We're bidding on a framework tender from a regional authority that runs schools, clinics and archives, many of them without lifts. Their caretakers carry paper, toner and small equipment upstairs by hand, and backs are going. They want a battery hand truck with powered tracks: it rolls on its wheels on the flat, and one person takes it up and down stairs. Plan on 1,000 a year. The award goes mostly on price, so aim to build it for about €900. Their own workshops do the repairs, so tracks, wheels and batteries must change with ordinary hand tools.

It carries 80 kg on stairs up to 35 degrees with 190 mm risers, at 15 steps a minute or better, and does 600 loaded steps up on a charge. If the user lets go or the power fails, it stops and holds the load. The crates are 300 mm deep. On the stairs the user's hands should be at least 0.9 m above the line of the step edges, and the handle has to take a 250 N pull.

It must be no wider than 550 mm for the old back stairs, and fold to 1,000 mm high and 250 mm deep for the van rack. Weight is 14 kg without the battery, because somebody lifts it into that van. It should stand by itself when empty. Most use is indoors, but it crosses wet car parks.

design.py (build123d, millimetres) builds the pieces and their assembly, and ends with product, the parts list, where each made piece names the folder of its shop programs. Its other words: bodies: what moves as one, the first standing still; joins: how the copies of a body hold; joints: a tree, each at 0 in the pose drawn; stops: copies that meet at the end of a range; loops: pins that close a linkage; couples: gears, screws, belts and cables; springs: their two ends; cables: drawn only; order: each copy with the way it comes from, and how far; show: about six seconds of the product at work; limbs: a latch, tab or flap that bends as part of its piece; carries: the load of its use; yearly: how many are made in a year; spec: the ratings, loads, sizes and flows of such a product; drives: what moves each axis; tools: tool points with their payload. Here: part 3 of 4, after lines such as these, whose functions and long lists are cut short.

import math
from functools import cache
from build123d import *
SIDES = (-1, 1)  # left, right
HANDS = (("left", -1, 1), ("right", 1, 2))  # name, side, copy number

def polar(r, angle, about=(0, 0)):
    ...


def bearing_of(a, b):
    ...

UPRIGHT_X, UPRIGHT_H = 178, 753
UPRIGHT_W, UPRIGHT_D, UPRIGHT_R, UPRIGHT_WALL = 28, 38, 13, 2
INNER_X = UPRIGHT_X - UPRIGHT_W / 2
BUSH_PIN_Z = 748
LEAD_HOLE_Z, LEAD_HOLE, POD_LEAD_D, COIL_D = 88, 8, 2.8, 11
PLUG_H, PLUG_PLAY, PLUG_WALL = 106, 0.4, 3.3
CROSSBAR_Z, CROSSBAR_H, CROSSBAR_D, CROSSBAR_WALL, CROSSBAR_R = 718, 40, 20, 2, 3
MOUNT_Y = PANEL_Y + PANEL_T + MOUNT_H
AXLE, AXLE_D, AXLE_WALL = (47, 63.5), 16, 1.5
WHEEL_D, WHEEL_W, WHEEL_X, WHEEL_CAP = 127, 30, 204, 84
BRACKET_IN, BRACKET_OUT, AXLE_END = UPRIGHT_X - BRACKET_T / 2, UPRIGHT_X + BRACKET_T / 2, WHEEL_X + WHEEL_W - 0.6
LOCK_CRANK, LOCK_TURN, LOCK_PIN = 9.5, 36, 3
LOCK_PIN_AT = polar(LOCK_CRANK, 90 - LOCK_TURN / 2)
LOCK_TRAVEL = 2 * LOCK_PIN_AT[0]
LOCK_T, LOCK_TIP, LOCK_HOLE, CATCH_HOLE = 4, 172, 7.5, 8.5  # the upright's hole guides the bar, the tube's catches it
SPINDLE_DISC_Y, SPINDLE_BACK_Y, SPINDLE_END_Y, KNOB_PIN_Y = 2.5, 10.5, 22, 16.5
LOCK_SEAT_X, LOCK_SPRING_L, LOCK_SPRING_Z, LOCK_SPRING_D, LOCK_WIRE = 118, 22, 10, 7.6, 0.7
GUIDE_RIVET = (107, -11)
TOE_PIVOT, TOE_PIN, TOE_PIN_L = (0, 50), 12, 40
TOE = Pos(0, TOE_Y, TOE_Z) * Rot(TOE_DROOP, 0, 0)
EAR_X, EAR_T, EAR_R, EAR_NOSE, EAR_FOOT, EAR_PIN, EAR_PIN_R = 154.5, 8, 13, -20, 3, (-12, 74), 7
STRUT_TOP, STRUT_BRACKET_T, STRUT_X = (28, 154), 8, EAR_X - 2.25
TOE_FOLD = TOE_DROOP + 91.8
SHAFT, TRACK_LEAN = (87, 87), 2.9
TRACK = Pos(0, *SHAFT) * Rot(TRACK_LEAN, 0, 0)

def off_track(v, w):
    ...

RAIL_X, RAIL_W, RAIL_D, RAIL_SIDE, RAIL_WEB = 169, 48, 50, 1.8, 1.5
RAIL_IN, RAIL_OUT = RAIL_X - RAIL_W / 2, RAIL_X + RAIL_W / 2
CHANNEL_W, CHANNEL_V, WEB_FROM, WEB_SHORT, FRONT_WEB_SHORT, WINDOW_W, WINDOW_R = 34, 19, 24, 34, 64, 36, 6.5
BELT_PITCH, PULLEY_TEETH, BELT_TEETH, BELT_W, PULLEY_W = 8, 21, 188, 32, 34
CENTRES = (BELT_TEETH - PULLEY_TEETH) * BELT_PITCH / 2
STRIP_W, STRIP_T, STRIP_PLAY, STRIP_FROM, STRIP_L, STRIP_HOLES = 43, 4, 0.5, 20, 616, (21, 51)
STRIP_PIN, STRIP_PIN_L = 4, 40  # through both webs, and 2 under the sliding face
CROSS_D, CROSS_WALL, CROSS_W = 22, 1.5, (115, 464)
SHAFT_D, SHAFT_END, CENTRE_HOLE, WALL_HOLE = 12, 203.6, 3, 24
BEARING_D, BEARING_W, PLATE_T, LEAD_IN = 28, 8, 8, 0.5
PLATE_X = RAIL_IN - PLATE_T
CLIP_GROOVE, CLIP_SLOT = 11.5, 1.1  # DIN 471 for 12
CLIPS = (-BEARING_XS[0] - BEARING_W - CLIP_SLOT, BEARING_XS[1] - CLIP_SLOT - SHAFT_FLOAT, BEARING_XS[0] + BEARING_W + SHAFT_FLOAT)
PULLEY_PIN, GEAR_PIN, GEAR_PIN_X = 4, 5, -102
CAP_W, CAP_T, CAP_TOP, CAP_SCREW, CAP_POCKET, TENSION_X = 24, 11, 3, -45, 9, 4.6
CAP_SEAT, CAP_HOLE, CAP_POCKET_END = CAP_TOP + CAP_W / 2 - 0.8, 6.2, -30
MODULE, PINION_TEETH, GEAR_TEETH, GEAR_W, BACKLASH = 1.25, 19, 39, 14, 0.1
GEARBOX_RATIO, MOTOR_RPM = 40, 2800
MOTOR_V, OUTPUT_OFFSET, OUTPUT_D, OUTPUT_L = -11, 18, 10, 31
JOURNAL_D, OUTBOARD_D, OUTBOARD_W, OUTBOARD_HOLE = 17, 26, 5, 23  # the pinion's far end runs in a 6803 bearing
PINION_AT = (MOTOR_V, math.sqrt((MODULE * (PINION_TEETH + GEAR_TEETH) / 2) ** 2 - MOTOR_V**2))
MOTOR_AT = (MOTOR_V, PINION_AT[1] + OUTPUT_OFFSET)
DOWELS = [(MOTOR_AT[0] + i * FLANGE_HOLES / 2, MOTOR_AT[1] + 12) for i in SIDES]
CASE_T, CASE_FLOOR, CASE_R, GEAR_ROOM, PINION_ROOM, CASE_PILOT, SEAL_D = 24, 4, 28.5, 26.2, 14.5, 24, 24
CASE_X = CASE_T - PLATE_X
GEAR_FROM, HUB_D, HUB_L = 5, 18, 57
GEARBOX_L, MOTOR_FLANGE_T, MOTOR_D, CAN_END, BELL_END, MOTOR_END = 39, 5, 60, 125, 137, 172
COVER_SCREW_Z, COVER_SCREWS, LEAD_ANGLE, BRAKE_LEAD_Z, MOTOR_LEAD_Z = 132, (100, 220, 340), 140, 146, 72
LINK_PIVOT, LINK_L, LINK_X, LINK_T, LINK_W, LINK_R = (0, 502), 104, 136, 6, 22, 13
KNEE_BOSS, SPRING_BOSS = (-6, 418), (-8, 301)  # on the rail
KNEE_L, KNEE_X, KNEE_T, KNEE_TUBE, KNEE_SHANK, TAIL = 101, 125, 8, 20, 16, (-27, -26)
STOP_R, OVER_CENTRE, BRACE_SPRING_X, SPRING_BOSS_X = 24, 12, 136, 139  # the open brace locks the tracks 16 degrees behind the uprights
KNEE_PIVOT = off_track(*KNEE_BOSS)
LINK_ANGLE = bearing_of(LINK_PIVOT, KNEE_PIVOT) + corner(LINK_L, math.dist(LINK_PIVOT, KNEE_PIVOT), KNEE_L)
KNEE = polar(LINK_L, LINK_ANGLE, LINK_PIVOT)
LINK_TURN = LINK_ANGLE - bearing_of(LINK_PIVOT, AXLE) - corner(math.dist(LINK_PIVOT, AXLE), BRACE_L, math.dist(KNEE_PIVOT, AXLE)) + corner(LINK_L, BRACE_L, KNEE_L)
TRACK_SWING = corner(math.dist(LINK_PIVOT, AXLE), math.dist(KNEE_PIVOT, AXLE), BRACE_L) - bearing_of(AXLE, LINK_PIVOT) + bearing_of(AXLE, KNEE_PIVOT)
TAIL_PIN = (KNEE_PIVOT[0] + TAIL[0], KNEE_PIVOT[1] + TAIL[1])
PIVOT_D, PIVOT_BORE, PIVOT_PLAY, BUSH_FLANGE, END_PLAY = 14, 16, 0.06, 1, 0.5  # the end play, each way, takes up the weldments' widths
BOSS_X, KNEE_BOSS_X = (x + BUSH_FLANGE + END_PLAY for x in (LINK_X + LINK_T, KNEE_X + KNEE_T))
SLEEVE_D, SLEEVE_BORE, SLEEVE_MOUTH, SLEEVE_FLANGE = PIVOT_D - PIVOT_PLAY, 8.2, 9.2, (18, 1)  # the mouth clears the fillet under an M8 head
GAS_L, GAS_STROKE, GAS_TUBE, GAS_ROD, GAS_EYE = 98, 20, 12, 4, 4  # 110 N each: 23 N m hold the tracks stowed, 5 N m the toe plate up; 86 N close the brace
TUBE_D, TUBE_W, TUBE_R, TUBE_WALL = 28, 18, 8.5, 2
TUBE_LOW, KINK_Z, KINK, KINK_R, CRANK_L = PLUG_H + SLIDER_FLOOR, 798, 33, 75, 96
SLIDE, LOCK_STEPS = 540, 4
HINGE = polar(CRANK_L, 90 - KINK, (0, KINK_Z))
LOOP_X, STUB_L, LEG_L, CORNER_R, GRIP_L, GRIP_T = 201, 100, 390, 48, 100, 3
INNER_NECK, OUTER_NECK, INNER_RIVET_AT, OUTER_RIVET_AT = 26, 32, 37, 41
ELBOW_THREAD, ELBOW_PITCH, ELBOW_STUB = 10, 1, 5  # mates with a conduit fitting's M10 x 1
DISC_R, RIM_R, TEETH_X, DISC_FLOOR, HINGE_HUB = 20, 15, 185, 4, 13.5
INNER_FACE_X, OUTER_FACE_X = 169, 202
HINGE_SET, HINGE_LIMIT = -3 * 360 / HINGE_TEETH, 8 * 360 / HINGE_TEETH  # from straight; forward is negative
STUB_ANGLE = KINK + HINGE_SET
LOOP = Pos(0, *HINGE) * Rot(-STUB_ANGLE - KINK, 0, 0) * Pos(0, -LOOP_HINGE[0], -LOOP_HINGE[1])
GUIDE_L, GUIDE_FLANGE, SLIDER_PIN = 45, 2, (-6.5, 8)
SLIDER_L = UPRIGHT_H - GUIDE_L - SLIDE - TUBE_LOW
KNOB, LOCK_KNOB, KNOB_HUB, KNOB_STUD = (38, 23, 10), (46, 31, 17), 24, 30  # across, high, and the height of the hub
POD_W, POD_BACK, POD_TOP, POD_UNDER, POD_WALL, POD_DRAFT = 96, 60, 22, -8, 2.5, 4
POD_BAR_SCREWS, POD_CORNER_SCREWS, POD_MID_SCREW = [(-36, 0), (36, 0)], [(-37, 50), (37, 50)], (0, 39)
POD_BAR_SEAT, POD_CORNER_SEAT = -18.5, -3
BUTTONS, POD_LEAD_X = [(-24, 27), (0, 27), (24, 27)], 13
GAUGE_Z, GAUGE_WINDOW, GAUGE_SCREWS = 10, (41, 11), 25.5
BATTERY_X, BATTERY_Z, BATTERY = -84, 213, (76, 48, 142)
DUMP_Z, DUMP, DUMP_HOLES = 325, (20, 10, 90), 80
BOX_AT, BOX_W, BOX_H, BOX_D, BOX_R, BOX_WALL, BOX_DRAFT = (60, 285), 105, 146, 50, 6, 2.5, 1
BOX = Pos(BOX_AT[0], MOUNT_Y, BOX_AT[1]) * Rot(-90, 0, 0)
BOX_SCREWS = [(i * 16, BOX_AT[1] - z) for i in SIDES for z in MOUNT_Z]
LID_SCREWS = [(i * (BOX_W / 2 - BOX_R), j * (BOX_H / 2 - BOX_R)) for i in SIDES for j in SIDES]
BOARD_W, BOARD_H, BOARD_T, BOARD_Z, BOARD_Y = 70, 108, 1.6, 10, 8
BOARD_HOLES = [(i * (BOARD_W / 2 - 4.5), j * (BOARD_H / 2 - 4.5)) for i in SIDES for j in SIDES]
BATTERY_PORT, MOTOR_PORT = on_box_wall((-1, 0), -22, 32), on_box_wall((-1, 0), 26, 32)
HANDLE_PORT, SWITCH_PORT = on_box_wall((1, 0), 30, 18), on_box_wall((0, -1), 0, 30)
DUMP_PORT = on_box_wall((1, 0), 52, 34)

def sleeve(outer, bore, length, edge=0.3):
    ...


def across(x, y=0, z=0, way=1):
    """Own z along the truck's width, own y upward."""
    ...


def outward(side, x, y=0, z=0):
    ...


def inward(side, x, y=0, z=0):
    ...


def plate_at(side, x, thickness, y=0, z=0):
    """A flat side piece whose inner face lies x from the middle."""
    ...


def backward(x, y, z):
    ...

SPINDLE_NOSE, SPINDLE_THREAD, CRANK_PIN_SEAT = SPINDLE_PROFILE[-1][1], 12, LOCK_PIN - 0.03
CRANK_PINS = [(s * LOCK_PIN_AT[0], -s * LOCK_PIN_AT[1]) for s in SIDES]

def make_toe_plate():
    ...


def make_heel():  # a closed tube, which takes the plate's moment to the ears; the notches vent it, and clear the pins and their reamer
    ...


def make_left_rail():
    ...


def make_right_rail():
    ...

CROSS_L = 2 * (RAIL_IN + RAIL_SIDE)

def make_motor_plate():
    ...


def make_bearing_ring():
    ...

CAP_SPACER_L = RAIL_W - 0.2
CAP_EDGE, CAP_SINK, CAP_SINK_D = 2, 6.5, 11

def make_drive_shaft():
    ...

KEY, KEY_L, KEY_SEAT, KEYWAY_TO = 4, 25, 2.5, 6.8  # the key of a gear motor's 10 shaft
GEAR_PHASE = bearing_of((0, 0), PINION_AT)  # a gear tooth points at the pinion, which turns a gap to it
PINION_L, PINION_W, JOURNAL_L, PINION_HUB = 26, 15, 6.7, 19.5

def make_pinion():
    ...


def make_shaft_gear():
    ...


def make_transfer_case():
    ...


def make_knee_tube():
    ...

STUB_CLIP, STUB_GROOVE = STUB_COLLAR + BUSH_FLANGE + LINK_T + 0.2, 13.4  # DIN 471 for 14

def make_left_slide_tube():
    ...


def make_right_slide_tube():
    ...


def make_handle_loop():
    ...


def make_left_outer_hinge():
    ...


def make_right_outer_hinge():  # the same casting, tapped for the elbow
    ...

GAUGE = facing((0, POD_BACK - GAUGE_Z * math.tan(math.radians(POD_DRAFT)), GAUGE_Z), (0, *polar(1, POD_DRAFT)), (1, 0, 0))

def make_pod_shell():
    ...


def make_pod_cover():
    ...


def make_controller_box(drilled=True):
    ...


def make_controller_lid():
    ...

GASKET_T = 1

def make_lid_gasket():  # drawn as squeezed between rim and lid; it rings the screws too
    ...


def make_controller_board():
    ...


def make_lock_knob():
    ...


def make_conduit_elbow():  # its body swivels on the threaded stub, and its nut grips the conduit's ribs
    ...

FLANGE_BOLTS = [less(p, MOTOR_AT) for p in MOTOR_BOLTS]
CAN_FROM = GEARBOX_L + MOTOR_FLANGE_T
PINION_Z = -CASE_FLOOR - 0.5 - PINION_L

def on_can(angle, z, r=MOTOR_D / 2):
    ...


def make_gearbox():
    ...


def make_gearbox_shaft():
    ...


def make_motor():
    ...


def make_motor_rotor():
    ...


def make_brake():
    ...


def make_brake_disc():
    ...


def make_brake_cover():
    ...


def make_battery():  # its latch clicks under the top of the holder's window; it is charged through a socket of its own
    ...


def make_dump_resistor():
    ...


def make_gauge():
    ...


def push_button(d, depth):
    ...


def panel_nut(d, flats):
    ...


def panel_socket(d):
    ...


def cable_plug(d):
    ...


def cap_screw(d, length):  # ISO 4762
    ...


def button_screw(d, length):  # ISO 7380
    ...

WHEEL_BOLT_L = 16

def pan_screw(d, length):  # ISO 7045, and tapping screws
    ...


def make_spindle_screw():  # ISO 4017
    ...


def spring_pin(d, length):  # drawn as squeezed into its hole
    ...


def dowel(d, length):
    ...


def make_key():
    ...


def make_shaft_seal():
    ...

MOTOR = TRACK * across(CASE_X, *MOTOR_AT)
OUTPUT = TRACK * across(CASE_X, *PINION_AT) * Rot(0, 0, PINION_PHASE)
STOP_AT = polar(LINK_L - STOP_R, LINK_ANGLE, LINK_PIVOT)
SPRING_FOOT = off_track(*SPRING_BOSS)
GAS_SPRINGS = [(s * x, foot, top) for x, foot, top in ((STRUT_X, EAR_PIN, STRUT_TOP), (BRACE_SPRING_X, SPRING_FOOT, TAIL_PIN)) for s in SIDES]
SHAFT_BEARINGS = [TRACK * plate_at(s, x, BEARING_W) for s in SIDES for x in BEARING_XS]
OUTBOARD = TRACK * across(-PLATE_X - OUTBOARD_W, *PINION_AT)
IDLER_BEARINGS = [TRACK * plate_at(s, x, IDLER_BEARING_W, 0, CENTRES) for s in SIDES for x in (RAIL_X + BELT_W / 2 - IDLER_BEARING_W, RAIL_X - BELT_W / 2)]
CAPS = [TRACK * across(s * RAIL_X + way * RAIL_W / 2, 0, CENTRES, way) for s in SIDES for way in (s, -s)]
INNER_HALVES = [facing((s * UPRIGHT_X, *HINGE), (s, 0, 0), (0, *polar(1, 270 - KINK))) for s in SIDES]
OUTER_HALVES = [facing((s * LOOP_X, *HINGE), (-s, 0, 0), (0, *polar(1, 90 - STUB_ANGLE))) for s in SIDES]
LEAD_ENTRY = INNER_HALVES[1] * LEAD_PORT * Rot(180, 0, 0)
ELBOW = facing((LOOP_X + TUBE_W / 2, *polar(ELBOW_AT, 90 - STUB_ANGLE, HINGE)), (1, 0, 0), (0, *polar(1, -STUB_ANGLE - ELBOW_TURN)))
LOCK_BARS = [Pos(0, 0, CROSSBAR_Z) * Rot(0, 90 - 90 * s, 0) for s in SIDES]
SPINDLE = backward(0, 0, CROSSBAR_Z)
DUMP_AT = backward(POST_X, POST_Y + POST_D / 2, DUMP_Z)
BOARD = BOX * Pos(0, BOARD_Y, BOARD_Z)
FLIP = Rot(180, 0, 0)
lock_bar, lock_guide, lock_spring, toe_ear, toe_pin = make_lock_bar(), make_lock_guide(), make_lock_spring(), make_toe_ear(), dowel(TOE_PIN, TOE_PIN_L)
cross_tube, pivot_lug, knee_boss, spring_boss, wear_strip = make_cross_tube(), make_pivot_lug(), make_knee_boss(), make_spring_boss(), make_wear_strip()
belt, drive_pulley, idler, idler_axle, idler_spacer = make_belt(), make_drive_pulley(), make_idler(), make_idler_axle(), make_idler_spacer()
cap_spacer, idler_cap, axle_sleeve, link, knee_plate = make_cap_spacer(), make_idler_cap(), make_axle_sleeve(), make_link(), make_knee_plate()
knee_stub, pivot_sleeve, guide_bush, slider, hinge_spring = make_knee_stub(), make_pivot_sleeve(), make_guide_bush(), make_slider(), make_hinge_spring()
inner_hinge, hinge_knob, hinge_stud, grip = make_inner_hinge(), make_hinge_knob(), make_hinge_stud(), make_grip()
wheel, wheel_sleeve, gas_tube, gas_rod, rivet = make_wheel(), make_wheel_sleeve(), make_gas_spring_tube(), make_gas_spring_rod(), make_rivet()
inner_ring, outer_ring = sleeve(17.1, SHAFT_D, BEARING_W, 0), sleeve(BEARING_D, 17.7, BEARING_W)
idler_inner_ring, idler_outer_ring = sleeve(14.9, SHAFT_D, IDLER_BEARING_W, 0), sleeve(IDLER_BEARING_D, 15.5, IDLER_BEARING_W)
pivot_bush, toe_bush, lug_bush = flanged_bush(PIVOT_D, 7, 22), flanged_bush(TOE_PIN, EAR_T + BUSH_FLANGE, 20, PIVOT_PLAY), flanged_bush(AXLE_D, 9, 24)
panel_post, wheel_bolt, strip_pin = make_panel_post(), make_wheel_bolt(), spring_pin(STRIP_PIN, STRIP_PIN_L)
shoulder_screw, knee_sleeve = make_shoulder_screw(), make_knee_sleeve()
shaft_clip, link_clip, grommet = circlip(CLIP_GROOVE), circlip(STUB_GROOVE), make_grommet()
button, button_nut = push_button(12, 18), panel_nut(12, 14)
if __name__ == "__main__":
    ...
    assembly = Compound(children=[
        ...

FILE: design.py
        *[SPINDLE * Pos(x, y, SPINDLE_BACK_Y - 14.5) * dowel(LOCK_PIN, 14) for x, y in CRANK_PINS],  # Crank pin
        SPINDLE * Pos(0, 0, SPINDLE_NOSE) * FLIP * make_spindle_screw(),  # Spindle screw-1
        SPINDLE * Pos(0, 0, SPINDLE_BACK_Y) * make_lock_knob(),  # Lock knob-1
        SPINDLE * across(0, 0, KNOB_PIN_Y) * spring_pin(3, 22),  # Knob pin-1
        *[place * Pos(0, LOCK_T / 2, 0) * Rot(90, 0, 0) * lock_bar for place in LOCK_BARS],  # Lock bar
        *[place * across(LOCK_SEAT_X, 0, LOCK_SPRING_Z) * lock_spring for place in LOCK_BARS],  # Lock spring
        *[Pos(0, 0, CROSSBAR_Z) * Rot(0, 0, 90 - 90 * s) * lock_guide for s in SIDES],  # Lock guide
        *[backward(s * GUIDE_RIVET[0], CROSSBAR_D / 2, CROSSBAR_Z + GUIDE_RIVET[1]) * rivet for s in SIDES],  # Rivet
        TOE * make_toe_plate(),  # Toe plate-1
        TOE * make_heel(),  # Heel-1
        *[plate_at(s, EAR_X, EAR_T) * toe_ear for s in SIDES],  # Toe ear
        *[outward(s, EAR_X + EAR_T, *TOE_PIVOT) * toe_bush for s in SIDES],  # Toe bush
        *[inward(s, UPRIGHT_X + UPRIGHT_W / 2, *TOE_PIVOT) * toe_pin for s in SIDES],  # Toe pin
        *[across(x, *foot) * Rot(0, 0, bearing_of(foot, top)) * gas_tube for x, foot, top in GAS_SPRINGS],  # Gas spring tube
        *[across(x, *top) * Rot(0, 0, bearing_of(top, foot)) * gas_rod for x, foot, top in GAS_SPRINGS],  # Gas spring rod
        *[inward(s, x, *at) * shoulder_screw for x, at in ((EAR_X, EAR_PIN), (INNER_X - STRUT_BRACKET_T, STRUT_TOP), (SPRING_BOSS_X, SPRING_FOOT)) for s in SIDES],  # Shoulder screw
        *[outward(s, KNEE_X + KNEE_T, *TAIL_PIN) * shoulder_screw for s in SIDES],  # Shoulder screw
        TRACK * Pos(-RAIL_X, 0, 0) * make_left_rail(),  # Left rail-1
        TRACK * Pos(RAIL_X, 0, 0) * make_right_rail(),  # Right rail-1
        *[TRACK * across(-CROSS_L / 2, 0, w) * cross_tube for w in CROSS_W],  # Cross tube
        *[TRACK * plate_at(s, RAIL_OUT, PLATE_T) * pivot_lug for s in SIDES],  # Pivot lug
        TRACK * across(-RAIL_IN) * make_motor_plate(),  # Motor plate-1
        TRACK * across(PLATE_X) * make_bearing_ring(),  # Bearing ring-1
        *[TRACK * inward(s, KNEE_BOSS_X, *KNEE_BOSS) * knee_boss for s in SIDES],  # Knee boss
        *[TRACK * inward(s, SPRING_BOSS_X, *SPRING_BOSS) * spring_boss for s in SIDES],  # Spring boss
        *[TRACK * Pos(s * RAIL_X, CHANNEL_V + STRIP_T, STRIP_FROM) * wear_strip for s in SIDES],  # Wear strip
        *[TRACK * backward(s * RAIL_X, STRIP_PIN_L / 2 - CHANNEL_V, STRIP_FROM + w) * strip_pin for s in SIDES for w in STRIP_HOLES],  # Strip pin

        *[outward(s, RAIL_OUT + PLATE_T, *AXLE) * lug_bush for s in SIDES],  # Lug bush
        *[inward(s, BRACKET_OUT, *AXLE) * axle_sleeve for s in SIDES],  # Axle sleeve
        *[outward(s, WHEEL_X, *AXLE) * wheel for s in SIDES],  # Wheel
        *[outward(s, WHEEL_X, *AXLE) * wheel_sleeve for s in SIDES],  # Wheel sleeve
        *[outward(s, WHEEL_X + WHEEL_W, *AXLE) * wheel_bolt for s in SIDES],  # Wheel bolt
        *[place * outer_ring for place in SHAFT_BEARINGS],  # Bearing outer ring
        *[place * inner_ring for place in SHAFT_BEARINGS],  # Bearing inner ring
        *[place * idler_outer_ring for place in IDLER_BEARINGS],  # Idler bearing outer ring
        *[place * idler_inner_ring for place in IDLER_BEARINGS],  # Idler bearing inner ring
        TRACK * across(0) * make_drive_shaft(),  # Drive shaft-1
        *[TRACK * across(x + CLIP_SLOT - 1) * shaft_clip for x in CLIPS],  # Circlip
        *[TRACK * plate_at(s, RAIL_X - PULLEY_W / 2, PULLEY_W) * drive_pulley for s in SIDES],  # Drive pulley
        *[TRACK * Pos(s * RAIL_X, 0, 0) * spring_pin(PULLEY_PIN, 24) for s in SIDES],  # Pulley pin
        *[TRACK * plate_at(s, RAIL_X - BELT_W / 2, BELT_W) * belt for s in SIDES],  # Belt
        *[TRACK * plate_at(s, RAIL_X - BELT_W / 2, BELT_W, 0, CENTRES) * Rot(0, 0, 180) * idler for s in SIDES],  # Idler
        *[TRACK * across(s * RAIL_X, 0, CENTRES) * idler_axle for s in SIDES],  # Idler axle
        *[TRACK * across(s * RAIL_X + way * BELT_W / 2, 0, CENTRES, way) * idler_spacer for s in SIDES for way in (s, -s)],  # Idler spacer
        *[TRACK * across(s * RAIL_X - CAP_SPACER_L / 2, 0, CENTRES + CAP_SCREW) * cap_spacer for s in SIDES],  # Cap spacer
        *[place * idler_cap for place in CAPS],  # Idler cap
        *[place * Pos(0, CAP_SCREW, CAP_T - CAP_SINK) * cap_screw(6, 20) for place in CAPS],  # Cap screw
        *[place * backward(0, CAP_SEAT, TENSION_X) * cap_screw(5, 25) for place in CAPS],  # Tension screw
        TRACK * across(-PLATE_X) * make_transfer_case(),  # Transfer case-1
        *[TRACK * across(-PLATE_X - 6, *at) * dowel(4, 12) for at in DOWELS],  # Case dowel
        TRACK * across(CASE_X - CASE_FLOOR) * make_shaft_seal(),  # Shaft seal-1
        TRACK * across(-PLATE_X) * Rot(0, 0, GEAR_PHASE) * make_shaft_gear(),  # Shaft gear-1
        TRACK * Pos(GEAR_PIN_X, 0, 0) * spring_pin(GEAR_PIN, HUB_D),  # Gear pin-1
        OUTPUT * Pos(0, 0, PINION_Z) * make_pinion(),  # Pinion-1
        OUTBOARD * sleeve(OUTBOARD_D, 20.5, OUTBOARD_W),  # Pinion bearing outer ring-1
        OUTBOARD * sleeve(19.9, JOURNAL_D, OUTBOARD_W, 0),  # Pinion bearing inner ring-1
        OUTPUT * across(OUTPUT_D / 2 - KEY_SEAT, 0, PINION_Z + PINION_L / 2) * Rot(0, 0, 90) * make_key(),  # Key-1
        MOTOR * make_gearbox(),  # Gearbox-1
        OUTPUT * make_gearbox_shaft(),  # Gearbox shaft-1
        MOTOR * make_motor(),  # Motor-1
        MOTOR * make_motor_rotor(),  # Motor rotor-1
        MOTOR * make_brake(),  # Brake-1
        MOTOR * make_brake_disc(),  # Brake disc-1
        MOTOR * make_brake_cover(),  # Brake cover-1
        *[MOTOR * on_can(a, COVER_SCREW_Z) * pan_screw(3, 6) for a in COVER_SCREWS],  # Cover screw
        *[MOTOR * Pos(x, y, CAN_FROM) * cap_screw(5, 75) for x, y in FLANGE_BOLTS],  # Motor screw
        *[plate_at(s, LINK_X, LINK_T, *LINK_PIVOT) * Rot(0, 0, LINK_ANGLE) * link for s in SIDES],  # Link
        *[inward(s, LINK_X, *STOP_AT) * sleeve(12, 6.4, 1.6, 0) for s in SIDES],  # Stop washer
        *[inward(s, LINK_X - 1.6, *STOP_AT) * cap_screw(6, 8) for s in SIDES],  # Brace stop screw
        *[plate_at(s, KNEE_X, KNEE_T, *KNEE_PIVOT) * knee_plate for s in SIDES],  # Knee plate
        across(-KNEE_X, *KNEE) * make_knee_tube(),  # Knee tube-1
        *[outward(s, KNEE_X + KNEE_T, *KNEE) * knee_stub for s in SIDES],  # Knee stub
        *[outward(s, x, *at) * pivot_bush for x, at in ((LINK_X + LINK_T, LINK_PIVOT), (KNEE_X + KNEE_T, KNEE_PIVOT)) for s in SIDES],  # Pivot bush
        *[inward(s, LINK_X, *KNEE) * pivot_bush for s in SIDES],  # Pivot bush
        *[outward(s, KNEE_X + KNEE_T + STUB_CLIP, *KNEE) * link_clip for s in SIDES],  # Link circlip
        *[outward(s, LINK_X - END_PLAY, *LINK_PIVOT) * pivot_sleeve for s in SIDES],  # Pivot sleeve
        *[outward(s, KNEE_X - END_PLAY, *KNEE_PIVOT) * knee_sleeve for s in SIDES],  # Knee sleeve
        *[inward(s, x - END_PLAY, *at) * button_screw(8, 20) for x, at in ((LINK_X - SLEEVE_FLANGE[1], LINK_PIVOT), (KNEE_X, KNEE_PIVOT)) for s in SIDES],  # Pivot screw
        Pos(-UPRIGHT_X, 0, 0) * make_left_slide_tube(),  # Left slide tube-1
        Pos(UPRIGHT_X, 0, 0) * make_right_slide_tube(),  # Right slide tube-1
        *[Pos(s * UPRIGHT_X, 0, UPRIGHT_H) * guide_bush for s in SIDES],  # Guide bush
        *[across(s * UPRIGHT_X + way * (UPRIGHT_W / 2 - 2), 0, BUSH_PIN_Z) * spring_pin(3, 4) for s in SIDES for way in (s, -s)],  # Bush pin
        *[Pos(s * UPRIGHT_X, 0, TUBE_LOW) * slider for s in SIDES],  # Slider
        *[across(s * UPRIGHT_X, SLIDER_PIN[0], TUBE_LOW + SLIDER_PIN[1]) * spring_pin(4, 22) for s in SIDES],  # Slider pin
        *[place * inner_hinge for place in INNER_HALVES],  # Inner hinge
        OUTER_HALVES[0] * make_left_outer_hinge(),  # Left outer hinge-1
        OUTER_HALVES[1] * make_right_outer_hinge(),  # Right outer hinge-1
        *[place * turn * Pos(INNER_RIVET_AT, 0, TUBE_W / 2) * rivet for place in INNER_HALVES for turn in (Pos(), FLIP)],  # Rivet
        *[place * turn * Pos(OUTER_RIVET_AT, 0, TUBE_W / 2) * rivet for place in OUTER_HALVES for turn in (Pos(), FLIP)],  # Rivet
        ELBOW * make_conduit_elbow(),  # Conduit elbow-1
        *[outward(s, INNER_FACE_X + DISC_FLOOR, *HINGE) * hinge_spring for s in SIDES],  # Hinge spring
        *[inward(s, INNER_FACE_X, *HINGE) * hinge_knob for s in SIDES],  # Hinge knob
        *[inward(s, INNER_FACE_X, *HINGE) * hinge_stud for s in SIDES],  # Hinge stud
        LOOP * make_handle_loop(),  # Handle loop-1
        *[LOOP * Rot(0, 0, 90 - 90 * s) * grip for s in SIDES],  # Grip
        LOOP * backward(POD_LEAD_X, TUBE_D / 2, 0) * grommet,  # Grommet-1
        backward(UPRIGHT_X, UPRIGHT_D / 2, LEAD_HOLE_Z) * grommet,  # Grommet-2
        LEAD_ENTRY * grommet,  # Grommet-3
        BOX * DUMP_PORT * grommet,  # Grommet-4
        LOOP * make_pod_shell(),  # Pod shell-1
        LOOP * make_pod_cover(),  # Pod cover-1
        *[LOOP * Pos(x, y, POD_BAR_SEAT) * FLIP * pan_screw(3.5, 35) for x, y in POD_BAR_SCREWS],  # Pod bar screw
        *[LOOP * Pos(x, y, POD_CORNER_SEAT) * FLIP * pan_screw(2.9, 16) for x, y in POD_CORNER_SCREWS],  # Pod screw
        LOOP * Pos(*POD_MID_SCREW, POD_UNDER) * FLIP * pan_screw(2.9, 16),  # Pod screw-3
        LOOP * GAUGE * Pos(0, 0, -POD_WALL) * make_gauge(),  # Gauge-1
        *[LOOP * GAUGE * Pos(s * GAUGE_SCREWS, 0, 0) * pan_screw(2.5, 8) for s in SIDES],  # Gauge screw
        LOOP * Pos(*BUTTONS[0], POD_TOP) * button,  # Up button-1
        LOOP * Pos(*BUTTONS[1], POD_TOP) * button,  # Stop button-1
        LOOP * Pos(*BUTTONS[2], POD_TOP) * button,  # Down button-1
        *[LOOP * Pos(*at, POD_TOP - POD_WALL) * button_nut for at in BUTTONS],  # Panel nut
        Pos(BATTERY_X, MOUNT_Y, BATTERY_Z) * make_battery(),  # Battery-1
        BOX * make_controller_box(),  # Controller box-1
        *[BOX * Pos(x, y, BOX_WALL) * button_screw(4, 8) for x, y in BOX_SCREWS],  # Box screw
        BOARD * make_controller_board(),  # Controller board-1
        *[BOARD * Pos(x, y, BOARD_T) * pan_screw(2.9, 8) for x, y in BOARD_HOLES],  # Board screw
        BOX * Pos(0, 0, BOX_D) * make_lid_gasket(),  # Lid gasket-1
        BOX * Pos(0, 0, BOX_D + GASKET_T) * make_controller_lid(),  # Controller lid-1
        *[BOX * Pos(x, y, BOX_D + GASKET_T + BOX_WALL) * pan_screw(3.5, 13) for x, y in LID_SCREWS],  # Lid screw
        BOX * BATTERY_PORT * panel_socket(16),  # Power socket-1
        BOX * BATTERY_PORT * Pos(0, 0, -BOX_WALL) * panel_nut(16, 19),  # Power socket nut-1
        BOX * BATTERY_PORT * cable_plug(16),  # Power plug-1
        BOX * MOTOR_PORT * panel_socket(20),  # Motor socket-1
        BOX * MOTOR_PORT * Pos(0, 0, -BOX_WALL) * panel_nut(20, 23),  # Motor socket nut-1
        BOX * MOTOR_PORT * cable_plug(20),  # Motor plug-1
        DUMP_AT * make_dump_resistor(),  # Dump resistor-1
        *[DUMP_AT * Pos(0, s * DUMP_HOLES / 2, 2) * button_screw(4, 10) for s in SIDES],  # Resistor screw
        BOX * HANDLE_PORT * panel_socket(12),  # Handle socket-1
        BOX * HANDLE_PORT * Pos(0, 0, -BOX_WALL) * button_nut,  # Panel nut-4
        BOX * HANDLE_PORT * cable_plug(12),  # Handle plug-1
        BOX * SWITCH_PORT * push_button(19, 26),  # Main switch-1
        BOX * SWITCH_PORT * Pos(0, 0, -BOX_WALL) * panel_nut(19, 22),  # Switch nut-1
    ])


# ================================================================ product
GREY, RED, GLOSS, BLACK = "#b9bbbf paint", "#b01e1a paint", "#0c0c0d paint", "#1b1b1d plastic"
AL, SHEET, STAINLESS, ACETAL, GEAR_STEEL = "aluminium 6061-T6", "aluminium 5052-H32", "stainless steel 303", "acetal (POM)", "alloy steel 42CrMo4"
X, Y, Z, NX, NY, NZ = [1, 0, 0], [0, 1, 0], [0, 0, 1], [-1, 0, 0], [0, -1, 0], [0, 0, -1]


def spot(place, *at):
    return [round(c, 3) for c in (place * Pos(*at)).position]


def aim(place, *way):
    return [round(c, 6) for c in (place * Pos(*way)).position - place.position]


def some(name, *numbers):
    return [f"{name}-{n}" for n in numbers]


def every(name, count):
    return some(name, *range(1, count + 1))


def thread(d, pitch, start, end, male=False):
    return {"male": male, "d": d, "pitch": pitch, "from": list(start), "to": list(end)}


def made(material, finish, *names):
    return {name: {"folder": name.lower().replace(" ", "_"), "material": material, "finish": finish} for name in names}


def bought(name, material, finish, grams, **more):
    return {"bought": name, "material": material, "finish": finish, "grams": grams, **more}


def standard(name, finish="zinc steel", **more):
    return {"bought": name, "finish": finish, **more}


GEAR_MOTOR = "brushed DC motor 24 V 90 W 2800 rpm with thermistor, heavy-duty 70 mm gearbox 40:1 (hardened gears, 10 N m, 20 N m peak) and spring-applied brake 24 V 8 W 0.4 N m"
GAS_SPRING, CASTER, STAR_KNOB = "gas spring with eyes 4/12, stroke 20, length 98, 110 N", "solid rubber wheel 127 x 30 with axle sleeve 15 x 12, 100 kg", "star knob 38 with stud M8x30"
BUTTON = "sealed push button 12 mm, momentary, 36 V 2 A"
COVER_THREADS = [thread(3, 0.5, spot(on_can(a, COVER_SCREW_Z), 0, 0, -1.05), spot(on_can(a, COVER_SCREW_Z), 0, 0, -8)) for a in COVER_SCREWS]


def panel_part(name, d, pitch, length, finish, grams):
    return bought(name, "brass", finish, grams, threads=[thread(d, pitch, (0, 0, 0), (0, 0, -length), True)])


def nut_for(d, pitch, grams):
    return bought(f"panel nut M{d}x{pitch}", "brass", "nickel", grams, threads=[thread(d, pitch, (0, 0, 0), (0, 0, -3))])


PIECES = {
    **made(AL, GREY, "Left upright", "Right upright", "Foot plug", "Crossbar", "Panel post", "Mount rail", "Axle bracket", "Axle bar", "Strut bracket", "Link boss"),
    **made(SHEET, GREY, "Back panel", "Battery holder"),
    **made("structural steel S355", RED, "Toe plate", "Heel", "Toe ear"),
    **made(AL, RED, "Left rail", "Right rail", "Cross tube", "Pivot lug", "Motor plate", "Bearing ring", "Knee boss", "Spring boss", "Link", "Knee plate", "Knee tube", "Knee stub"),
    **made(AL, "black anodised", "Left slide tube", "Right slide tube"),
    **made(AL, GLOSS, "Handle loop"),
    **made(AL, "aluminium", "Drive pulley", "Idler", "Idler spacer", "Cap spacer", "Idler cap", "Transfer case"),
    **made(STAINLESS, "stainless steel", "Lock spindle", "Pivot sleeve", "Knee sleeve", "Axle sleeve"),
    **made("stainless steel 304", "stainless steel", "Lock bar", "Lock spring", "Hinge spring"),
    **made("steel C45", "chrome", "Drive shaft"),  # piston rod stock: ground and thinly chromed, not hardened
    **made("aluminium 7075-T6", "anodised aluminium", "Wheel axle", "Idler axle"),
    **made(GEAR_STEEL, "blackened steel", "Pinion", "Shaft gear"),
    **made("aluminium A380", GLOSS, "Inner hinge", "Left outer hinge", "Right outer hinge"),
    **made(ACETAL, BLACK, "Lock guide", "Guide bush", "Slider"),
    **made("ABS", BLACK, "Pod shell", "Pod cover", "Controller box", "Controller lid"),
    **made("HDPE", BLACK, "Wear strip"),
    **made("FR4", "green", "Controller board"),
    "Belt": bought("endless track timing belt 8 mm pitch, 1504 long, 32 wide, glass cords, nylon-faced teeth, cleated back", "rubber CR", "black rubber", 440),
    "Gearbox": bought(GEAR_MOTOR, "aluminium", "#1a1a1b paint", 480),
    "Gearbox shaft": bought(GEAR_MOTOR, "steel", "steel", 90),
    "Motor": bought(GEAR_MOTOR, "steel", "#141415 paint", 780, threads=COVER_THREADS),
    "Motor rotor": bought(GEAR_MOTOR, "steel", "steel", 330),
    "Brake": bought(GEAR_MOTOR, "steel", "zinc steel", 300),
    "Brake disc": bought(GEAR_MOTOR, "steel", "steel", 25),
    "Brake cover": bought(GEAR_MOTOR, "steel", "#141415 paint", 60),
    "Wheel": bought(CASTER, "rubber", "#121213 plastic", 300),
    "Wheel sleeve": bought(CASTER, "steel", "zinc steel", 17),
    "Gas spring tube": bought(GAS_SPRING, "steel", GLOSS, 28),
    "Gas spring rod": bought(GAS_SPRING, "steel", "chrome", 10),
    "Hinge knob": bought(STAR_KNOB, "PA6", "#e2231a plastic", 16),
    "Hinge stud": bought(STAR_KNOB, "steel", "zinc steel", 19, threads=[thread(8, 1.25, (0, 0, -4), (0, 0, -KNOB_STUD), True)]),
    "Lock knob": bought("star knob 46 with plain bore 10", "PA6", "#e2231a plastic", 18),
    "Grip": bought("foam grip sleeve, 3 wall, 235 long", "foam", "#202022 rubber", 14),
    "Battery": bought("lithium-ion battery pack 7S2P 24 V 5 Ah with protection board, thermistor and charging socket", "ABS", BLACK, 1100),
    "Gauge": bought("LCD battery gauge 24 V with keyed plugs for its lead and three buttons", "ABS", "#59614f plastic", 9, threads=[thread(2.5, 0.45, (s * GAUGE_SCREWS, 0, 0), (s * GAUGE_SCREWS, 0, -7)) for s in SIDES]),
    "Up button": panel_part(BUTTON, 12, 0.75, 12, "green plastic", 6),
    "Stop button": panel_part("sealed stop push button 12 mm, latching, normally closed, 36 V 2 A", 12, 0.75, 12, "red plastic", 6),
    "Down button": panel_part(BUTTON, 12, 0.75, 12, "yellow plastic", 6),
    "Main switch": panel_part("latching push switch 19 mm, 36 V 20 A", 19, 1, 12, "nickel", 24),
    # three sizes of connector, so that no plug fits another's socket
    "Power socket": panel_part("circular panel socket 16 mm, 2 poles, 15 A, keyed", 16, 1, 8, BLACK, 9),
    "Power plug": bought("circular cable plug 16 mm, 2 poles, 15 A, keyed", "PA6", BLACK, 12),
    "Motor socket": panel_part("circular panel socket 20 mm, 6 poles, 10 A, keyed", 20, 1, 8, BLACK, 14),
    "Motor plug": bought("circular cable plug 20 mm, 6 poles, 10 A, keyed", "PA6", BLACK, 18),
    "Handle socket": panel_part("circular panel socket 12 mm, 5 poles, 3 A, keyed", 12, 0.75, 8, "nickel", 6),
    "Handle plug": bought("circular cable plug 12 mm, 5 poles, 3 A, keyed, crimp contacts", "brass", "nickel", 10),
    "Dump resistor": bought("flat aluminium-housed resistor 15 ohm 40 W with plugged lead", "aluminium", "aluminium", 40),
    "Lid gasket": bought("self-adhesive gasket of closed-cell CR foam, 2 thick, cut to drawing", "rubber CR", "black rubber", 0.4),
    "Panel nut": nut_for(12, 0.75, 1),
    "Switch nut": nut_for(19, 1, 3),
    "Power socket nut": nut_for(16, 1, 2),
    "Motor socket nut": nut_for(20, 1, 3),
    "Bearing outer ring": standard("BEARING 6001", "steel"),  # sealed on both sides
    "Bearing inner ring": standard("BEARING 6001", "steel"),
    "Idler bearing outer ring": standard("BEARING 6801", "steel"),
    "Idler bearing inner ring": standard("BEARING 6801", "steel"),
    "Pinion bearing outer ring": standard("BEARING 6803", "steel"),
    "Pinion bearing inner ring": standard("BEARING 6803", "steel"),
    "Shaft seal": bought("shaft seal 18x24x4 NBR", "rubber NBR", "black rubber", 1),
    "Pivot bush": bought("flanged polymer plain bush 14x16x7", "PA6", "#3a3a3c plastic", 0.7),
    "Toe bush": bought("flanged composite bush 12 x 14 x 9, flange 20", "mild steel strip with sintered bronze and PTFE lining", "tin-plated steel", 4),
    "Lug bush": bought("flanged polymer plain bush 16x18x9", "PA6", "#3a3a3c plastic", 1),
    "Shoulder screw": bought("shoulder screw 5 x 6, M4, 12.9", "steel", "blackened steel", 3.4, threads=[thread(4, 0.7, (0, 0, -2), (0, 0, -8), True)]),
    "Rivet": bought("steel blind rivet 4x8", "steel", "zinc steel", 1.0, set=True),
    "Conduit elbow": bought("swivel elbow M10x1 for 10 mm corrugated conduit", "PA6", "#101011 plastic", 3, threads=[thread(ELBOW_THREAD, ELBOW_PITCH, (0, 0, 0), (0, 0, -ELBOW_STUB), True)]),
    "Bush pin": bought("spring pin ISO 8752 3x4", "spring steel", "blackened steel", 0.15),
    "Grommet": bought("push-in strain relief grommet for an 8 mm hole and a 2.8 mm lead", "rubber NBR", "black rubber", 0.3),
    "Knob pin": bought("spring pin ISO 8752 3x22", "spring steel", "blackened steel", 0.8),
    "Slider pin": bought("spring pin ISO 8752 4x22", "spring steel", "blackened steel", 1.3),
    "Pulley pin": bought("spring pin ISO 8752 4x24", "spring steel", "blackened steel", 1.4),
    "Strip pin": bought("spring pin ISO 8752 4x40", "spring steel", "blackened steel", 2.4),
    "Gear pin": bought("spring pin ISO 8752 5x18", "spring steel", "blackened steel", 1.7),
    "Circlip": bought("circlip DIN 471 12x1", "spring steel", "blackened steel", 0.5, flexible=True),
    "Link circlip": bought("circlip DIN 471 14x1", "spring steel", "blackened steel", 0.65, flexible=True),
    "Key": bought("parallel key 4x4x25 with round ends", "steel", "steel", 3),
    "Crank pin": standard("ISO2338 3x14", "steel"),
    "Toe pin": bought("hardened dowel pin 12 m6 x 40, steel, ISO 8734", "hardened steel", "steel", 35),
    "Case dowel": standard("ISO2338 4x12", "steel"),
    "Box screw": standard("ISO7380 M4x8"),
    "Pivot screw": standard("ISO7380 M8x20"),
    "Panel screw": standard("ISO7380 M4x10", "blackened steel"),
    "Resistor screw": standard("ISO7380 M4x10"),
    "Wheel bolt": bought("flanged button head screw ISO 7380-2 M8x16", "steel", "zinc steel", 10, threads=[thread(8, 1.25, (0, 0, 0), (0, 0, -WHEEL_BOLT_L), True)]),
    "Tension screw": standard("ISO4762 M5x25", "blackened steel"),
    "Motor screw": standard("ISO4762 M5x75", "blackened steel"),
    "Brace stop screw": standard("ISO4762 M6x8", "blackened steel"),
    "Cap screw": standard("ISO4762 M6x20", "blackened steel"),
    "Stop washer": standard("ISO7089 M6", "blackened steel"),
    "Spindle screw": standard("ISO4017 M6x10"),
    "Cover screw": standard("ISO7045 M3x6", "blackened steel"),
    "Gauge screw": standard("ISO7045 M2.5x8"),
    "Board screw": standard("TAPPING 2.9x8"),
    "Pod screw": standard("TAPPING 2.9x16"),
    "Lid screw": standard("TAPPING 3.5x13"),
    "Pod bar screw": standard("TAPPING 3.5x35"),
}


def bearing(number, name="Bearing"):
    return [f"{name} {ring} ring-{number}" for ring in ("outer", "inner")]


def pair(n, first=1):
    """The two copies of a side, where each side has two."""
    return first + 2 * n - 2, first + 2 * n - 1


UPRIGHTS, RAILS, SLIDE_TUBES, OUTER_HINGES = ([f"{hand} {name}-1" for hand in ("Left", "Right")] for name in ("upright", "rail", "slide tube", "outer hinge"))
BUTTON_COPIES = ["Up button-1", "Stop button-1", "Down button-1"]
MOTOR_CASE = ["Gearbox-1", "Motor-1", "Brake-1", "Brake cover-1"]
BODIES = {
    "frame": UPRIGHTS,
    "toe plate": ["Toe plate-1", "Heel-1", *[c for name in ("Toe ear", "Toe bush") for c in every(name, 2)], *some("Shoulder screw", 1, 2)],
    "tracks": [*RAILS, "Motor plate-1", "Bearing ring-1", "Transfer case-1", "Shaft seal-1", *MOTOR_CASE, *every("Cover screw", 3),
               *[c for name in ("Cross tube", "Pivot lug", "Knee boss", "Spring boss", "Wear strip", "Lug bush", "Belt", "Idler axle", "Cap spacer", "Case dowel") for c in every(name, 2)],
               *[c for name in ("Idler spacer", "Idler cap", "Cap screw", "Tension screw", "Motor screw", "Strip pin", "Bearing outer ring", "Idler bearing inner ring") for c in every(name, 4)], "Pinion bearing outer ring-1",
               *some("Shoulder screw", 5, 6), *every("Knee sleeve", 2), *some("Pivot screw", 3, 4)],
    "drive shaft": ["Drive shaft-1", "Shaft gear-1", "Gear pin-1", *every("Drive pulley", 2), *every("Pulley pin", 2), *every("Circlip", 3), *every("Bearing inner ring", 4)],
    "pinion": ["Gearbox shaft-1", "Pinion-1", "Key-1", "Pinion bearing inner ring-1"],
    "rotor": ["Motor rotor-1", "Brake disc-1"],
    "knee": ["Knee tube-1", *every("Knee plate", 2), *every("Knee stub", 2), *every("Link circlip", 2), *some("Pivot bush", 3, 4), *some("Shoulder screw", 7, 8)],
    "lock knob": ["Lock spindle-1", "Lock knob-1", "Knob pin-1", "Spindle screw-1", *every("Crank pin", 2)],
    "slide": [*SLIDE_TUBES, *every("Slider", 2), *every("Slider pin", 2), *every("Inner hinge", 2), *some("Rivet", 3, 4, 5, 6), "Grommet-3", *every("Hinge spring", 2)],
    "handle": ["Handle loop-1", *OUTER_HINGES, *some("Rivet", 7, 8, 9, 10), "Conduit elbow-1", "Grommet-1", *every("Grip", 2), "Pod shell-1", "Pod cover-1", "Gauge-1", *BUTTON_COPIES,
               *every("Pod bar screw", 2), *every("Pod screw", 3), *every("Gauge screw", 2), *every("Panel nut", 3)],
}
# Screws that carry a pivot, a wheel, a stop or the drive are set with threadlocker.
# The steel is MIG welded and the aluminium TIG, in jigs. Each rail is welded to its plates and bored; a mandrel through the seats keeps them in line while the cross tubes are welded.
JOINS = [["Heel-1", "Toe plate-1", "weld"], *[[rail, other, "weld"] for rail in every("Mount rail", 2) for other in (*every("Panel post", 2), "Battery holder-1")],
         ["Motor plate-1", "Left rail-1", "weld"], ["Bearing ring-1", "Right rail-1", "weld"], ["Pinion bearing outer ring-1", "Motor plate-1", "press"],
         *[[pin, "Lock spindle-1", "press"] for pin in (*every("Crank pin", 2), "Knob pin-1")], ["Knob pin-1", "Lock knob-1", "press"],
         *[[pin, "Motor plate-1", "press"] for pin in every("Case dowel", 2)], ["Shaft seal-1", "Transfer case-1", "press"],
         ["Gear pin-1", "Shaft gear-1", "press"], ["Gear pin-1", "Drive shaft-1", "press"], ["Key-1", "Gearbox shaft-1", "press"], ["Pinion-1", "Gearbox shaft-1", "press"],
         *[[clip, "Drive shaft-1", "snap"] for clip in every("Circlip", 3)],
         *[[f"Bearing outer ring-{k + 1}", seat, "press"] for k, seat in enumerate(("Pivot lug-1", "Motor plate-1", "Pivot lug-2", "Bearing ring-1"))],
         # each plug is held by its own coupling ring
         ["Power plug-1", "Power socket-1", "press"], ["Motor plug-1", "Motor socket-1", "press"], ["Handle plug-1", "Handle socket-1", "press"],
         ["Battery-1", "Battery holder-1", "snap"],
         ["Grommet-1", "Handle loop-1", "press"], ["Grommet-2", "Right upright-1", "press"], ["Grommet-3", "Right slide tube-1", "press"], ["Grommet-4", "Controller box-1", "press"]]


def hinge(name, on, moves, at, travel=None, axis=X, x=0, **more):
    return {"name": name, "type": "hinge", "on": on, "moves": moves, "at": [x, *at], "axis": axis, **({"range": travel} if travel else {}), **more}


def slide(name, on, moves, at, axis, travel, **more):
    return {"name": name, "type": "slide", "on": on, "moves": moves, "at": at, "axis": axis, "range": travel, **more}


def pin(first, second, at, x=0):
    return {"between": [first, second], "at": [x, *at], "axis": X}


KNOB_TURNS, KNOB_OFF, KNOB_PITCH, LEG_FLEX, LEG_ROOT = 2 * 360, 12 * 360, 1.25, 0.3, -GRIP_L - 5
UNCLAMPED = {"left knob": KNOB_TURNS, "right knob": KNOB_TURNS, "left leg": LEG_FLEX, "right leg": LEG_FLEX}
FOLD = [-HINGE_LIMIT + HINGE_SET, HINGE_LIMIT + HINGE_SET]
JOINTS = [
    hinge("toe plate", "frame", "toe plate", TOE_PIVOT, [-TOE_FOLD, 0], holds_by=["Gas spring tube-1", "Gas spring rod-1"]),
    hinge("track swing", "frame", "tracks", AXLE, [-TRACK_SWING - 0.5, 0]),
    hinge("track drive", "tracks", "drive shaft", SHAFT),
    hinge("pinion", "tracks", "pinion", off_track(*PINION_AT), x=CASE_X),
    hinge("rotor", "tracks", "rotor", off_track(*MOTOR_AT), x=CASE_X + CAN_END),
    hinge("knee", "left link", "knee", KNEE, x=-LINK_X),
    {"name": "lock knob", "type": "hinge", "on": "frame", "moves": "lock knob", "at": [0, 0, CROSSBAR_Z], "axis": NY},
    slide("handle slide", "frame", "slide", [0, 0, UPRIGHT_H], Z, [0, SLIDE], after={"right lock bar": LOCK_TRAVEL}, holds_by=["Lock bar-2", "Right slide tube-1"]),
    hinge("handle fold", "slide", "handle", HINGE, FOLD, holds_by=["Inner hinge-1", "Left outer hinge-1"], after=UNCLAMPED),
]
LOOPS = [pin("knee", "tracks", KNEE_PIVOT), pin("right link", "knee", KNEE, LINK_X)]
STOPS = [
    {"joint": "toe plate", "at": 0, "between": ["Toe plate-1", "Left upright-1"]},
    {"joint": "toe plate", "at": -TOE_FOLD, "between": ["Toe plate-1", "Left upright-1"]},
    {"joint": "brace", "at": 0, "between": ["Knee plate-1", "Cross tube-2"]},
    {"joint": "brace", "at": -LINK_TURN, "between": ["Knee plate-1", "Brace stop screw-1"]},
    {"joint": "handle slide", "at": 0, "between": ["Slider-1", "Foot plug-1"]},
    {"joint": "handle slide", "at": SLIDE, "between": ["Slider-1", "Guide bush-1"]},
    {"joint": "right lock bar", "at": 0, "between": ["Lock bar-2", "Right upright-1"]},
    {"joint": "right lock bar", "at": LOCK_TRAVEL, "between": ["Lock bar-2", "Lock guide-2"]},
]
COUPLES = [
    {"follows": "pinion", "drive": "track drive", "ratio": -GEAR_TEETH / PINION_TEETH, "between": ["Pinion-1", "Shaft gear-1"]},
    {"follows": "rotor", "drive": "pinion", "ratio": GEARBOX_RATIO, "between": ["Motor rotor-1", "Gearbox shaft-1"], "unit": True},
]
SPRINGS, LIMBS = [], []

for hand, s, n in HANDS:
    post, rail_copy, tube_copy = UPRIGHTS[n - 1], RAILS[n - 1], SLIDE_TUBES[n - 1]
    BODIES |= {
        f"{hand} wheel": [f"Wheel-{n}"],
        f"{hand} idler": [f"Idler-{n}", *some("Idler bearing outer ring", *pair(n))],
        f"{hand} link": [f"Link-{n}", f"Stop washer-{n}", f"Brace stop screw-{n}", *some("Pivot bush", n, n + 4)],
        f"{hand} lock bar": [f"Lock bar-{n}"],
        f"{hand} knob": [f"Hinge knob-{n}", f"Hinge stud-{n}"],
    }
    JOINS += [[other, post, "weld"] for other in ("Crossbar-1", "Back panel-1", f"Foot plug-{n}", f"Axle bracket-{n}", f"Strut bracket-{n}", f"Link boss-{n}")]
    JOINS += [[other, rail_copy, "weld"] for other in (*every("Cross tube", 2), f"Pivot lug-{n}", f"Knee boss-{n}", f"Spring boss-{n}")]
    JOINS += [[f"Toe pin-{n}", other, "press"] for other in (post, f"Foot plug-{n}")] + [[ring, f"Idler-{n}", "press"] for ring in some("Idler bearing outer ring", *pair(n))]
    JOINS += [[copy, other, "press"] for copy in some("Strip pin", *pair(n)) for other in (rail_copy, f"Wear strip-{n}")]
    JOINS += [["Axle bar-1", f"Axle bracket-{n}", "weld"], [f"Toe ear-{n}", "Heel-1", "weld"], [f"Toe ear-{n}", "Toe plate-1", "weld"],
              ["Knee tube-1", f"Knee plate-{n}", "weld"], [f"Knee stub-{n}", f"Knee plate-{n}", "weld"], [f"Link circlip-{n}", f"Knee stub-{n}", "snap"],
              [f"Toe bush-{n}", f"Toe ear-{n}", "press"], [f"Lug bush-{n}", f"Pivot lug-{n}", "press"], [f"Pivot bush-{n + 2}", f"Knee plate-{n}", "press"],
              [f"Pivot bush-{n}", f"Link-{n}", "press"], [f"Pivot bush-{n + 4}", f"Link-{n}", "press"],
              [f"Pulley pin-{n}", f"Drive pulley-{n}", "press"], [f"Pulley pin-{n}", "Drive shaft-1", "press"],
              [f"Slider pin-{n}", tube_copy, "press"], [f"Slider pin-{n}", f"Slider-{n}", "press"], [f"Grip-{n}", "Handle loop-1", "press"],
              [f"Rivet-{n}", "Crossbar-1", "stake"], [f"Rivet-{n}", f"Lock guide-{n}", "stake"]]
    JOINS += [[copy, post, "press"] for copy in some("Bush pin", *pair(n))]
    JOINS += [[r, other, "stake"] for r in some("Rivet", *pair(n, 3)) for other in (tube_copy, f"Inner hinge-{n}")]
    JOINS += [[r, other, "stake"] for r in some("Rivet", *pair(n, 7)) for other in ("Handle loop-1", OUTER_HINGES[n - 1])]
    JOINTS += [
        hinge(f"{hand} wheel", "frame", f"{hand} wheel", AXLE, x=s * (WHEEL_X + WHEEL_W / 2)),
        hinge(f"{hand} idler", "tracks", f"{hand} idler", off_track(0, CENTRES), x=s * RAIL_X),
        hinge("brace" if s < 0 else "right link", "frame", f"{hand} link", LINK_PIVOT, [-LINK_TURN, 0], x=s * LINK_X, holds_by=[f"Gas spring tube-{n + 2}", f"Gas spring rod-{n + 2}"]),
        slide(f"{hand} lock bar", "frame", f"{hand} lock bar", [s * LOCK_SEAT_X, 0, CROSSBAR_Z], [-s, 0, 0], [0, LOCK_TRAVEL]),
        {"name": f"{hand} knob", "type": "screw", "on": f"{hand} leg", "moves": f"{hand} knob", "at": [s * INNER_FACE_X, *HINGE], "axis": [-s, 0, 0], "pitch": KNOB_PITCH, "range": [0, KNOB_OFF], "comes_out": True},
    ]
    LOOPS += [{"between": [f"{hand} lock bar", "lock knob"], "type": "slot", "at": [s * LOCK_PIN_AT[0], 0, CROSSBAR_Z + s * LOCK_PIN_AT[1]], "axis": Y, "along": Z}]
    COUPLES += [{"follows": f"{hand} idler", "drive": "track drive", "between": [f"Idler-{n}", f"Drive pulley-{n}"], "belt": f"Belt-{n}"}]
    SPRINGS += [{"copy": f"Lock spring-{n}", "from": ["frame", [s * LOCK_SEAT_X, 0, CROSSBAR_Z + s * LOCK_SPRING_Z]],
                 "to": [f"{hand} lock bar", [s * (LOCK_SEAT_X + LOCK_SPRING_L), 0, CROSSBAR_Z + s * LOCK_SPRING_Z]]}]
    SPRINGS += [{"copy": f"Hinge spring-{n}", "from": ["slide", [s * (INNER_FACE_X + DISC_FLOOR), *HINGE]], "to": [f"{hand} leg", [s * (OUTER_FACE_X - DISC_FLOOR), *HINGE]]}]
    # With its knob loosened, the hinge spring bends each leg of the loop outward until the face teeth part.
    LIMBS += [{"name": f"{hand} leg", "of": "Handle loop-1", "box": [[s * LOOP_X - 20, -30, -LEG_L - STUB_L], [s * LOOP_X + 20, 80, LEG_ROOT]], "at": spot(LOOP, s * LOOP_X, 0, LEG_ROOT),
               "axis": aim(LOOP, 0, -s, 0), "range": [0, 0.5], "after": {f"{hand} knob": KNOB_OFF / 2},
               "with": [OUTER_HINGES[n - 1], *some("Rivet", *pair(n, 7))] + ["Conduit elbow-1"] * (s > 0)}]
    for name, k, lower, upper in (("toe strut", n, "toe plate", "frame"), ("brace spring", n + 2, "tracks", "knee")):
        x, foot, top = GAS_SPRINGS[k - 1]
        BODIES |= {f"{hand} {name}": [f"Gas spring tube-{k}"], f"{hand} {name} rod": [f"Gas spring rod-{k}"]}
        spare = GAS_L - math.dist(foot, top)
        JOINTS += [hinge(f"{hand} {name}", lower, f"{hand} {name}", foot, x=x),
                   slide(f"{hand} {name} rod", f"{hand} {name}", f"{hand} {name} rod", [x, *top], [0, *polar(1, bearing_of(foot, top))], [spare - GAS_STROKE, spare])]
        LOOPS += [pin(f"{hand} {name} rod", upper, top, x)]


def put(copies, way=None, travel=None, **more):
    return {"put": [copies] if isinstance(copies, str) else list(copies), **({"from": way, "travel": travel} if way else {}), **more}


def group(name, *steps):
    return {"group": name, "steps": list(steps)}


def side_steps(hand, s, n):
    """The groups that are built alike for the left and the right."""
    out, inn, crank, stub = [s, 0, 0], [-s, 0, 0], [0, *polar(1, 90 - KINK)], [0, *polar(1, 270 - STUB_ANGLE)]
    return {
        "post": group(f"{hand} post", put(UPRIGHTS[n - 1]), put(f"Foot plug-{n}", NZ, PLUG_H + 5), put([f"Link boss-{n}", f"Strut bracket-{n}"], inn, 15), put(f"Axle bracket-{n}", Y, 15)),
        "rail": group(f"{hand} rail", put(RAILS[n - 1]), put(f"Pivot lug-{n}", out, 15), put([("Motor plate-1", "Bearing ring-1")[n - 1], f"Knee boss-{n}", f"Spring boss-{n}"], inn, 15)),
        "idler": group(f"{hand} idler", put(f"Idler-{n}"), put(bearing(2 * n - 1, "Idler bearing"), out, 12), put(bearing(2 * n, "Idler bearing"), inn, 12)),
        "link": group(f"{hand} link", put(f"Link-{n}"), put(f"Pivot bush-{n}", out, 10), put([f"Pivot bush-{n + 4}", f"Stop washer-{n}"], inn, 10), put(f"Brace stop screw-{n}", inn, 12)),
        "tube": group(f"{hand} tube", put(SLIDE_TUBES[n - 1]), put(f"Guide bush-{n}", NZ, UPRIGHT_H - TUBE_LOW + 10), put(f"Slider-{n}", NZ, SLIDER_L + 5), put(f"Slider pin-{n}", out, 25),
                      put(f"Inner hinge-{n}", crank, 50), put(f"Rivet-{2 * n + 1}", out, 12), put(f"Rivet-{2 * n + 2}", inn, 12), *[put("Grommet-3", aim(LEAD_ENTRY, 0, 0, 1), 10)] * (s > 0)),
        "bar": group(f"{hand} lock bar", put(f"Lock bar-{n}"), put(f"Lock spring-{n}", inn, 15)),
    }


LEFT, RIGHT = (side_steps(*hand) for hand in HANDS)
UP_RAIL, DOWN_RAIL, BACK_RAIL = aim(TRACK, 0, 0, 1), aim(TRACK, 0, 0, -1), aim(TRACK, 0, 1, 0)
POD_UP, POD_DOWN, GAUGE_OUT = aim(LOOP, 0, 0, 1), aim(LOOP, 0, 0, -1), aim(LOOP * GAUGE, 0, 0, 1)


def both(step):
    """The step for the left and for the right; it is given the side's outward and inward way and its copy number."""
    return [step([s, 0, 0], [-s, 0, 0], n) for _, s, n in HANDS]


def panel_steps(copy, nut, port, length):
    return [put(copy, aim(BOX * port, 0, 0, 1), length), put(nut, aim(BOX * port, 0, 0, -1), length - 5)]


ORDER = [
    group("main frame", LEFT["post"], put("@left post"), put(["Crossbar-1", "Back panel-1", "Axle bar-1"], X, 30), RIGHT["post"], put("@right post", X, 30)),
    put("@main frame"),
    group("carrier", put("Panel post-1"), put(every("Mount rail", 2), X, 10), put("Panel post-2", X, 10), put("Battery holder-1", Y, 20)),
    put("@carrier", Y, 30), put(some("Panel screw", 1, 2), NZ, 14), put(some("Panel screw", 3, 4), Z, 14), put("Dump resistor-1", Y, 15), put(every("Resistor screw", 2), Y, 14),
    put("Grommet-2", Y, 10),
    group("handle", put("Handle loop-1"), put("Grip-1", along="Handle loop-1"), put("Grip-2", along="Handle loop-1"),
          put(OUTER_HINGES, [0, *polar(1, 270 - STUB_ANGLE)], 50),
          *both(lambda out, inn, n: put(f"Rivet-{2 * n + 5}", inn, 12)), *both(lambda out, inn, n: put(f"Rivet-{2 * n + 6}", out, 12)), put("Conduit elbow-1", X, 8), put("Grommet-1", aim(LOOP, 0, 1, 0), 10),
          group("pod", put("Pod shell-1"), put(BUTTON_COPIES, POD_UP, 25), put(every("Panel nut", 3), POD_DOWN, 25),
                put("Gauge-1", path=[aim(LOOP * GAUGE, 0, 0, -1.6), aim(LOOP, 0, 0, -25)]), put(every("Gauge screw", 2), GAUGE_OUT, 12)),
          put("@pod", POD_UP, 25), put("Pod cover-1", POD_DOWN, 25), put(every("Pod bar screw", 2) + every("Pod screw", 3), POD_DOWN, 45),
          *both(lambda out, inn, n: put(f"Hinge spring-{n}", inn, 20)), LEFT["tube"], put("@left tube", X, 35), RIGHT["tube"], put("@right tube", NX, 35),
          *both(lambda out, inn, n: put([f"Hinge knob-{n}", f"Hinge stud-{n}"], inn, 36))),
    put("@handle", Z, UPRIGHT_H - TUBE_LOW + 10),
    put(some("Bush pin", 1, 4), NX, 8), put(some("Bush pin", 2, 3), X, 8),
    RIGHT["bar"], put("@right lock bar", path=[[-9.5, 0, 0], [0, 0, -45]]), LEFT["bar"], put("@left lock bar", path=[[9.5, 0, 0], [0, 0, -45]]),
    put(every("Lock guide", 2), NZ, 40), put(some("Rivet", 1, 2), Y, 12),
    group("spindle", put("Lock spindle-1"), put(every("Crank pin", 2), NY, 20), put("Lock knob-1", Y, 15), put("Knob pin-1", X, 25)),
    put("@spindle", Y, 25), put("Spindle screw-1", NY, 14),
    put("Controller box-1", Y, 20), put(every("Box screw", 4), Y, 60), put("Controller board-1", Y, 60), put(every("Board screw", 4), Y, 60),
    *panel_steps("Power socket-1", "Power socket nut-1", BATTERY_PORT, 16), *panel_steps("Motor socket-1", "Motor socket nut-1", MOTOR_PORT, 16), put("Grommet-4", aim(BOX * DUMP_PORT, 0, 0, 1), 10),
    *panel_steps("Handle socket-1", "Panel nut-4", HANDLE_PORT, 16), *panel_steps("Main switch-1", "Switch nut-1", SWITCH_PORT, 36),
    put("Lid gasket-1", Y, 10), put("Controller lid-1", Y, 10), put(every("Lid screw", 4), Y, 16),
    put(["Power plug-1", "Motor plug-1"], aim(BOX * MOTOR_PORT, 0, 0, 1), 11), put("Handle plug-1", aim(BOX * HANDLE_PORT, 0, 0, 1), 11),
    group("track unit", LEFT["rail"], put("@left rail"), put(every("Cross tube", 2), X, 10), RIGHT["rail"], put("@right rail", X, 10),
          put(every("Wear strip", 2), UP_RAIL, CENTRES + 10), put(every("Strip pin", 4), BACK_RAIL, 50),
          *both(lambda out, inn, n: put(bearing(2 * n - 1) + [f"Lug bush-{n}"], out, 12)), *both(lambda out, inn, n: put(bearing(2 * n), inn, 12)),
          put(bearing(1, "Pinion bearing"), X, 8), put(every("Case dowel", 2), X, 10),
          group("gear motor", put([*MOTOR_CASE, *BODIES["rotor"], "Gearbox shaft-1"]),
                *[put(f"Cover screw-{k + 1}", aim(MOTOR * on_can(a, 0), 0, 0, 1), 10) for k, a in enumerate(COVER_SCREWS)],
                put("Key-1", aim(OUTPUT, 1, 0, 0), 8), put("Transfer case-1", NX, 35), put("Shaft seal-1", X, 8), put("Pinion-1", NX, 30), put("Shaft gear-1", NX, HUB_L + 5)),
          put("@gear motor", X, 12), *[put(bolt, path=[[140, 0, 0]]) for bolt in every("Motor screw", 4)], put(every("Drive pulley", 2), DOWN_RAIL, 60), put("Drive shaft-1", X, 2 * SHAFT_END + 5),
          put("Circlip-1", NX, 6), put("Circlip-3", X, 6), put("Circlip-2", path=[[-2, 0, 0], aim(TRACK, 0, 0, -15)]), put([*every("Pulley pin", 2), "Gear pin-1"], DOWN_RAIL, 50),
          LEFT["idler"], put("@left idler", UP_RAIL, 60), RIGHT["idler"], put("@right idler", UP_RAIL, 60),
          # with the loose idler sunk in its window, each endless belt is hooked round it and slips over the lug on to the drive pulley; the idler is then lifted to its slots
          put(every("Belt", 2), in_place="wound"),
          *both(lambda out, inn, n: put([f"Idler axle-{n}", f"Cap spacer-{n}"], out, 70)), put(some("Idler spacer", 1, 4), NX, 20), put(some("Idler spacer", 2, 3), X, 20),
          put(some("Idler cap", 1, 4), NX, 12), put(some("Idler cap", 2, 3), X, 12), *[put(f"Cap screw-{k + 1}", aim(cap, 0, 0, 1), 35) for k, cap in enumerate(CAPS)],
          put(every("Tension screw", 4), UP_RAIL, 30)),
    put("@track unit", Y, 80),
    group("toe plate", put("Toe plate-1"), put("Heel-1", Z, 15), *both(lambda out, inn, n: put(f"Toe ear-{n}", aim(TOE, 0, 1, 0), 50)), *both(lambda out, inn, n: put(f"Toe bush-{n}", out, 12))),
    put("@toe plate", NY, 50), *both(lambda out, inn, n: put(f"Toe pin-{n}", out, TOE_PIN_L + 5)),
    *both(lambda out, inn, n: put(f"Axle sleeve-{n}", out, 25)), put("Wheel axle-1", X, 2 * AXLE_END), *both(lambda out, inn, n: put([f"Wheel-{n}", f"Wheel sleeve-{n}"], out, 35)),
    *both(lambda out, inn, n: put(f"Wheel bolt-{n}", out, 20)),
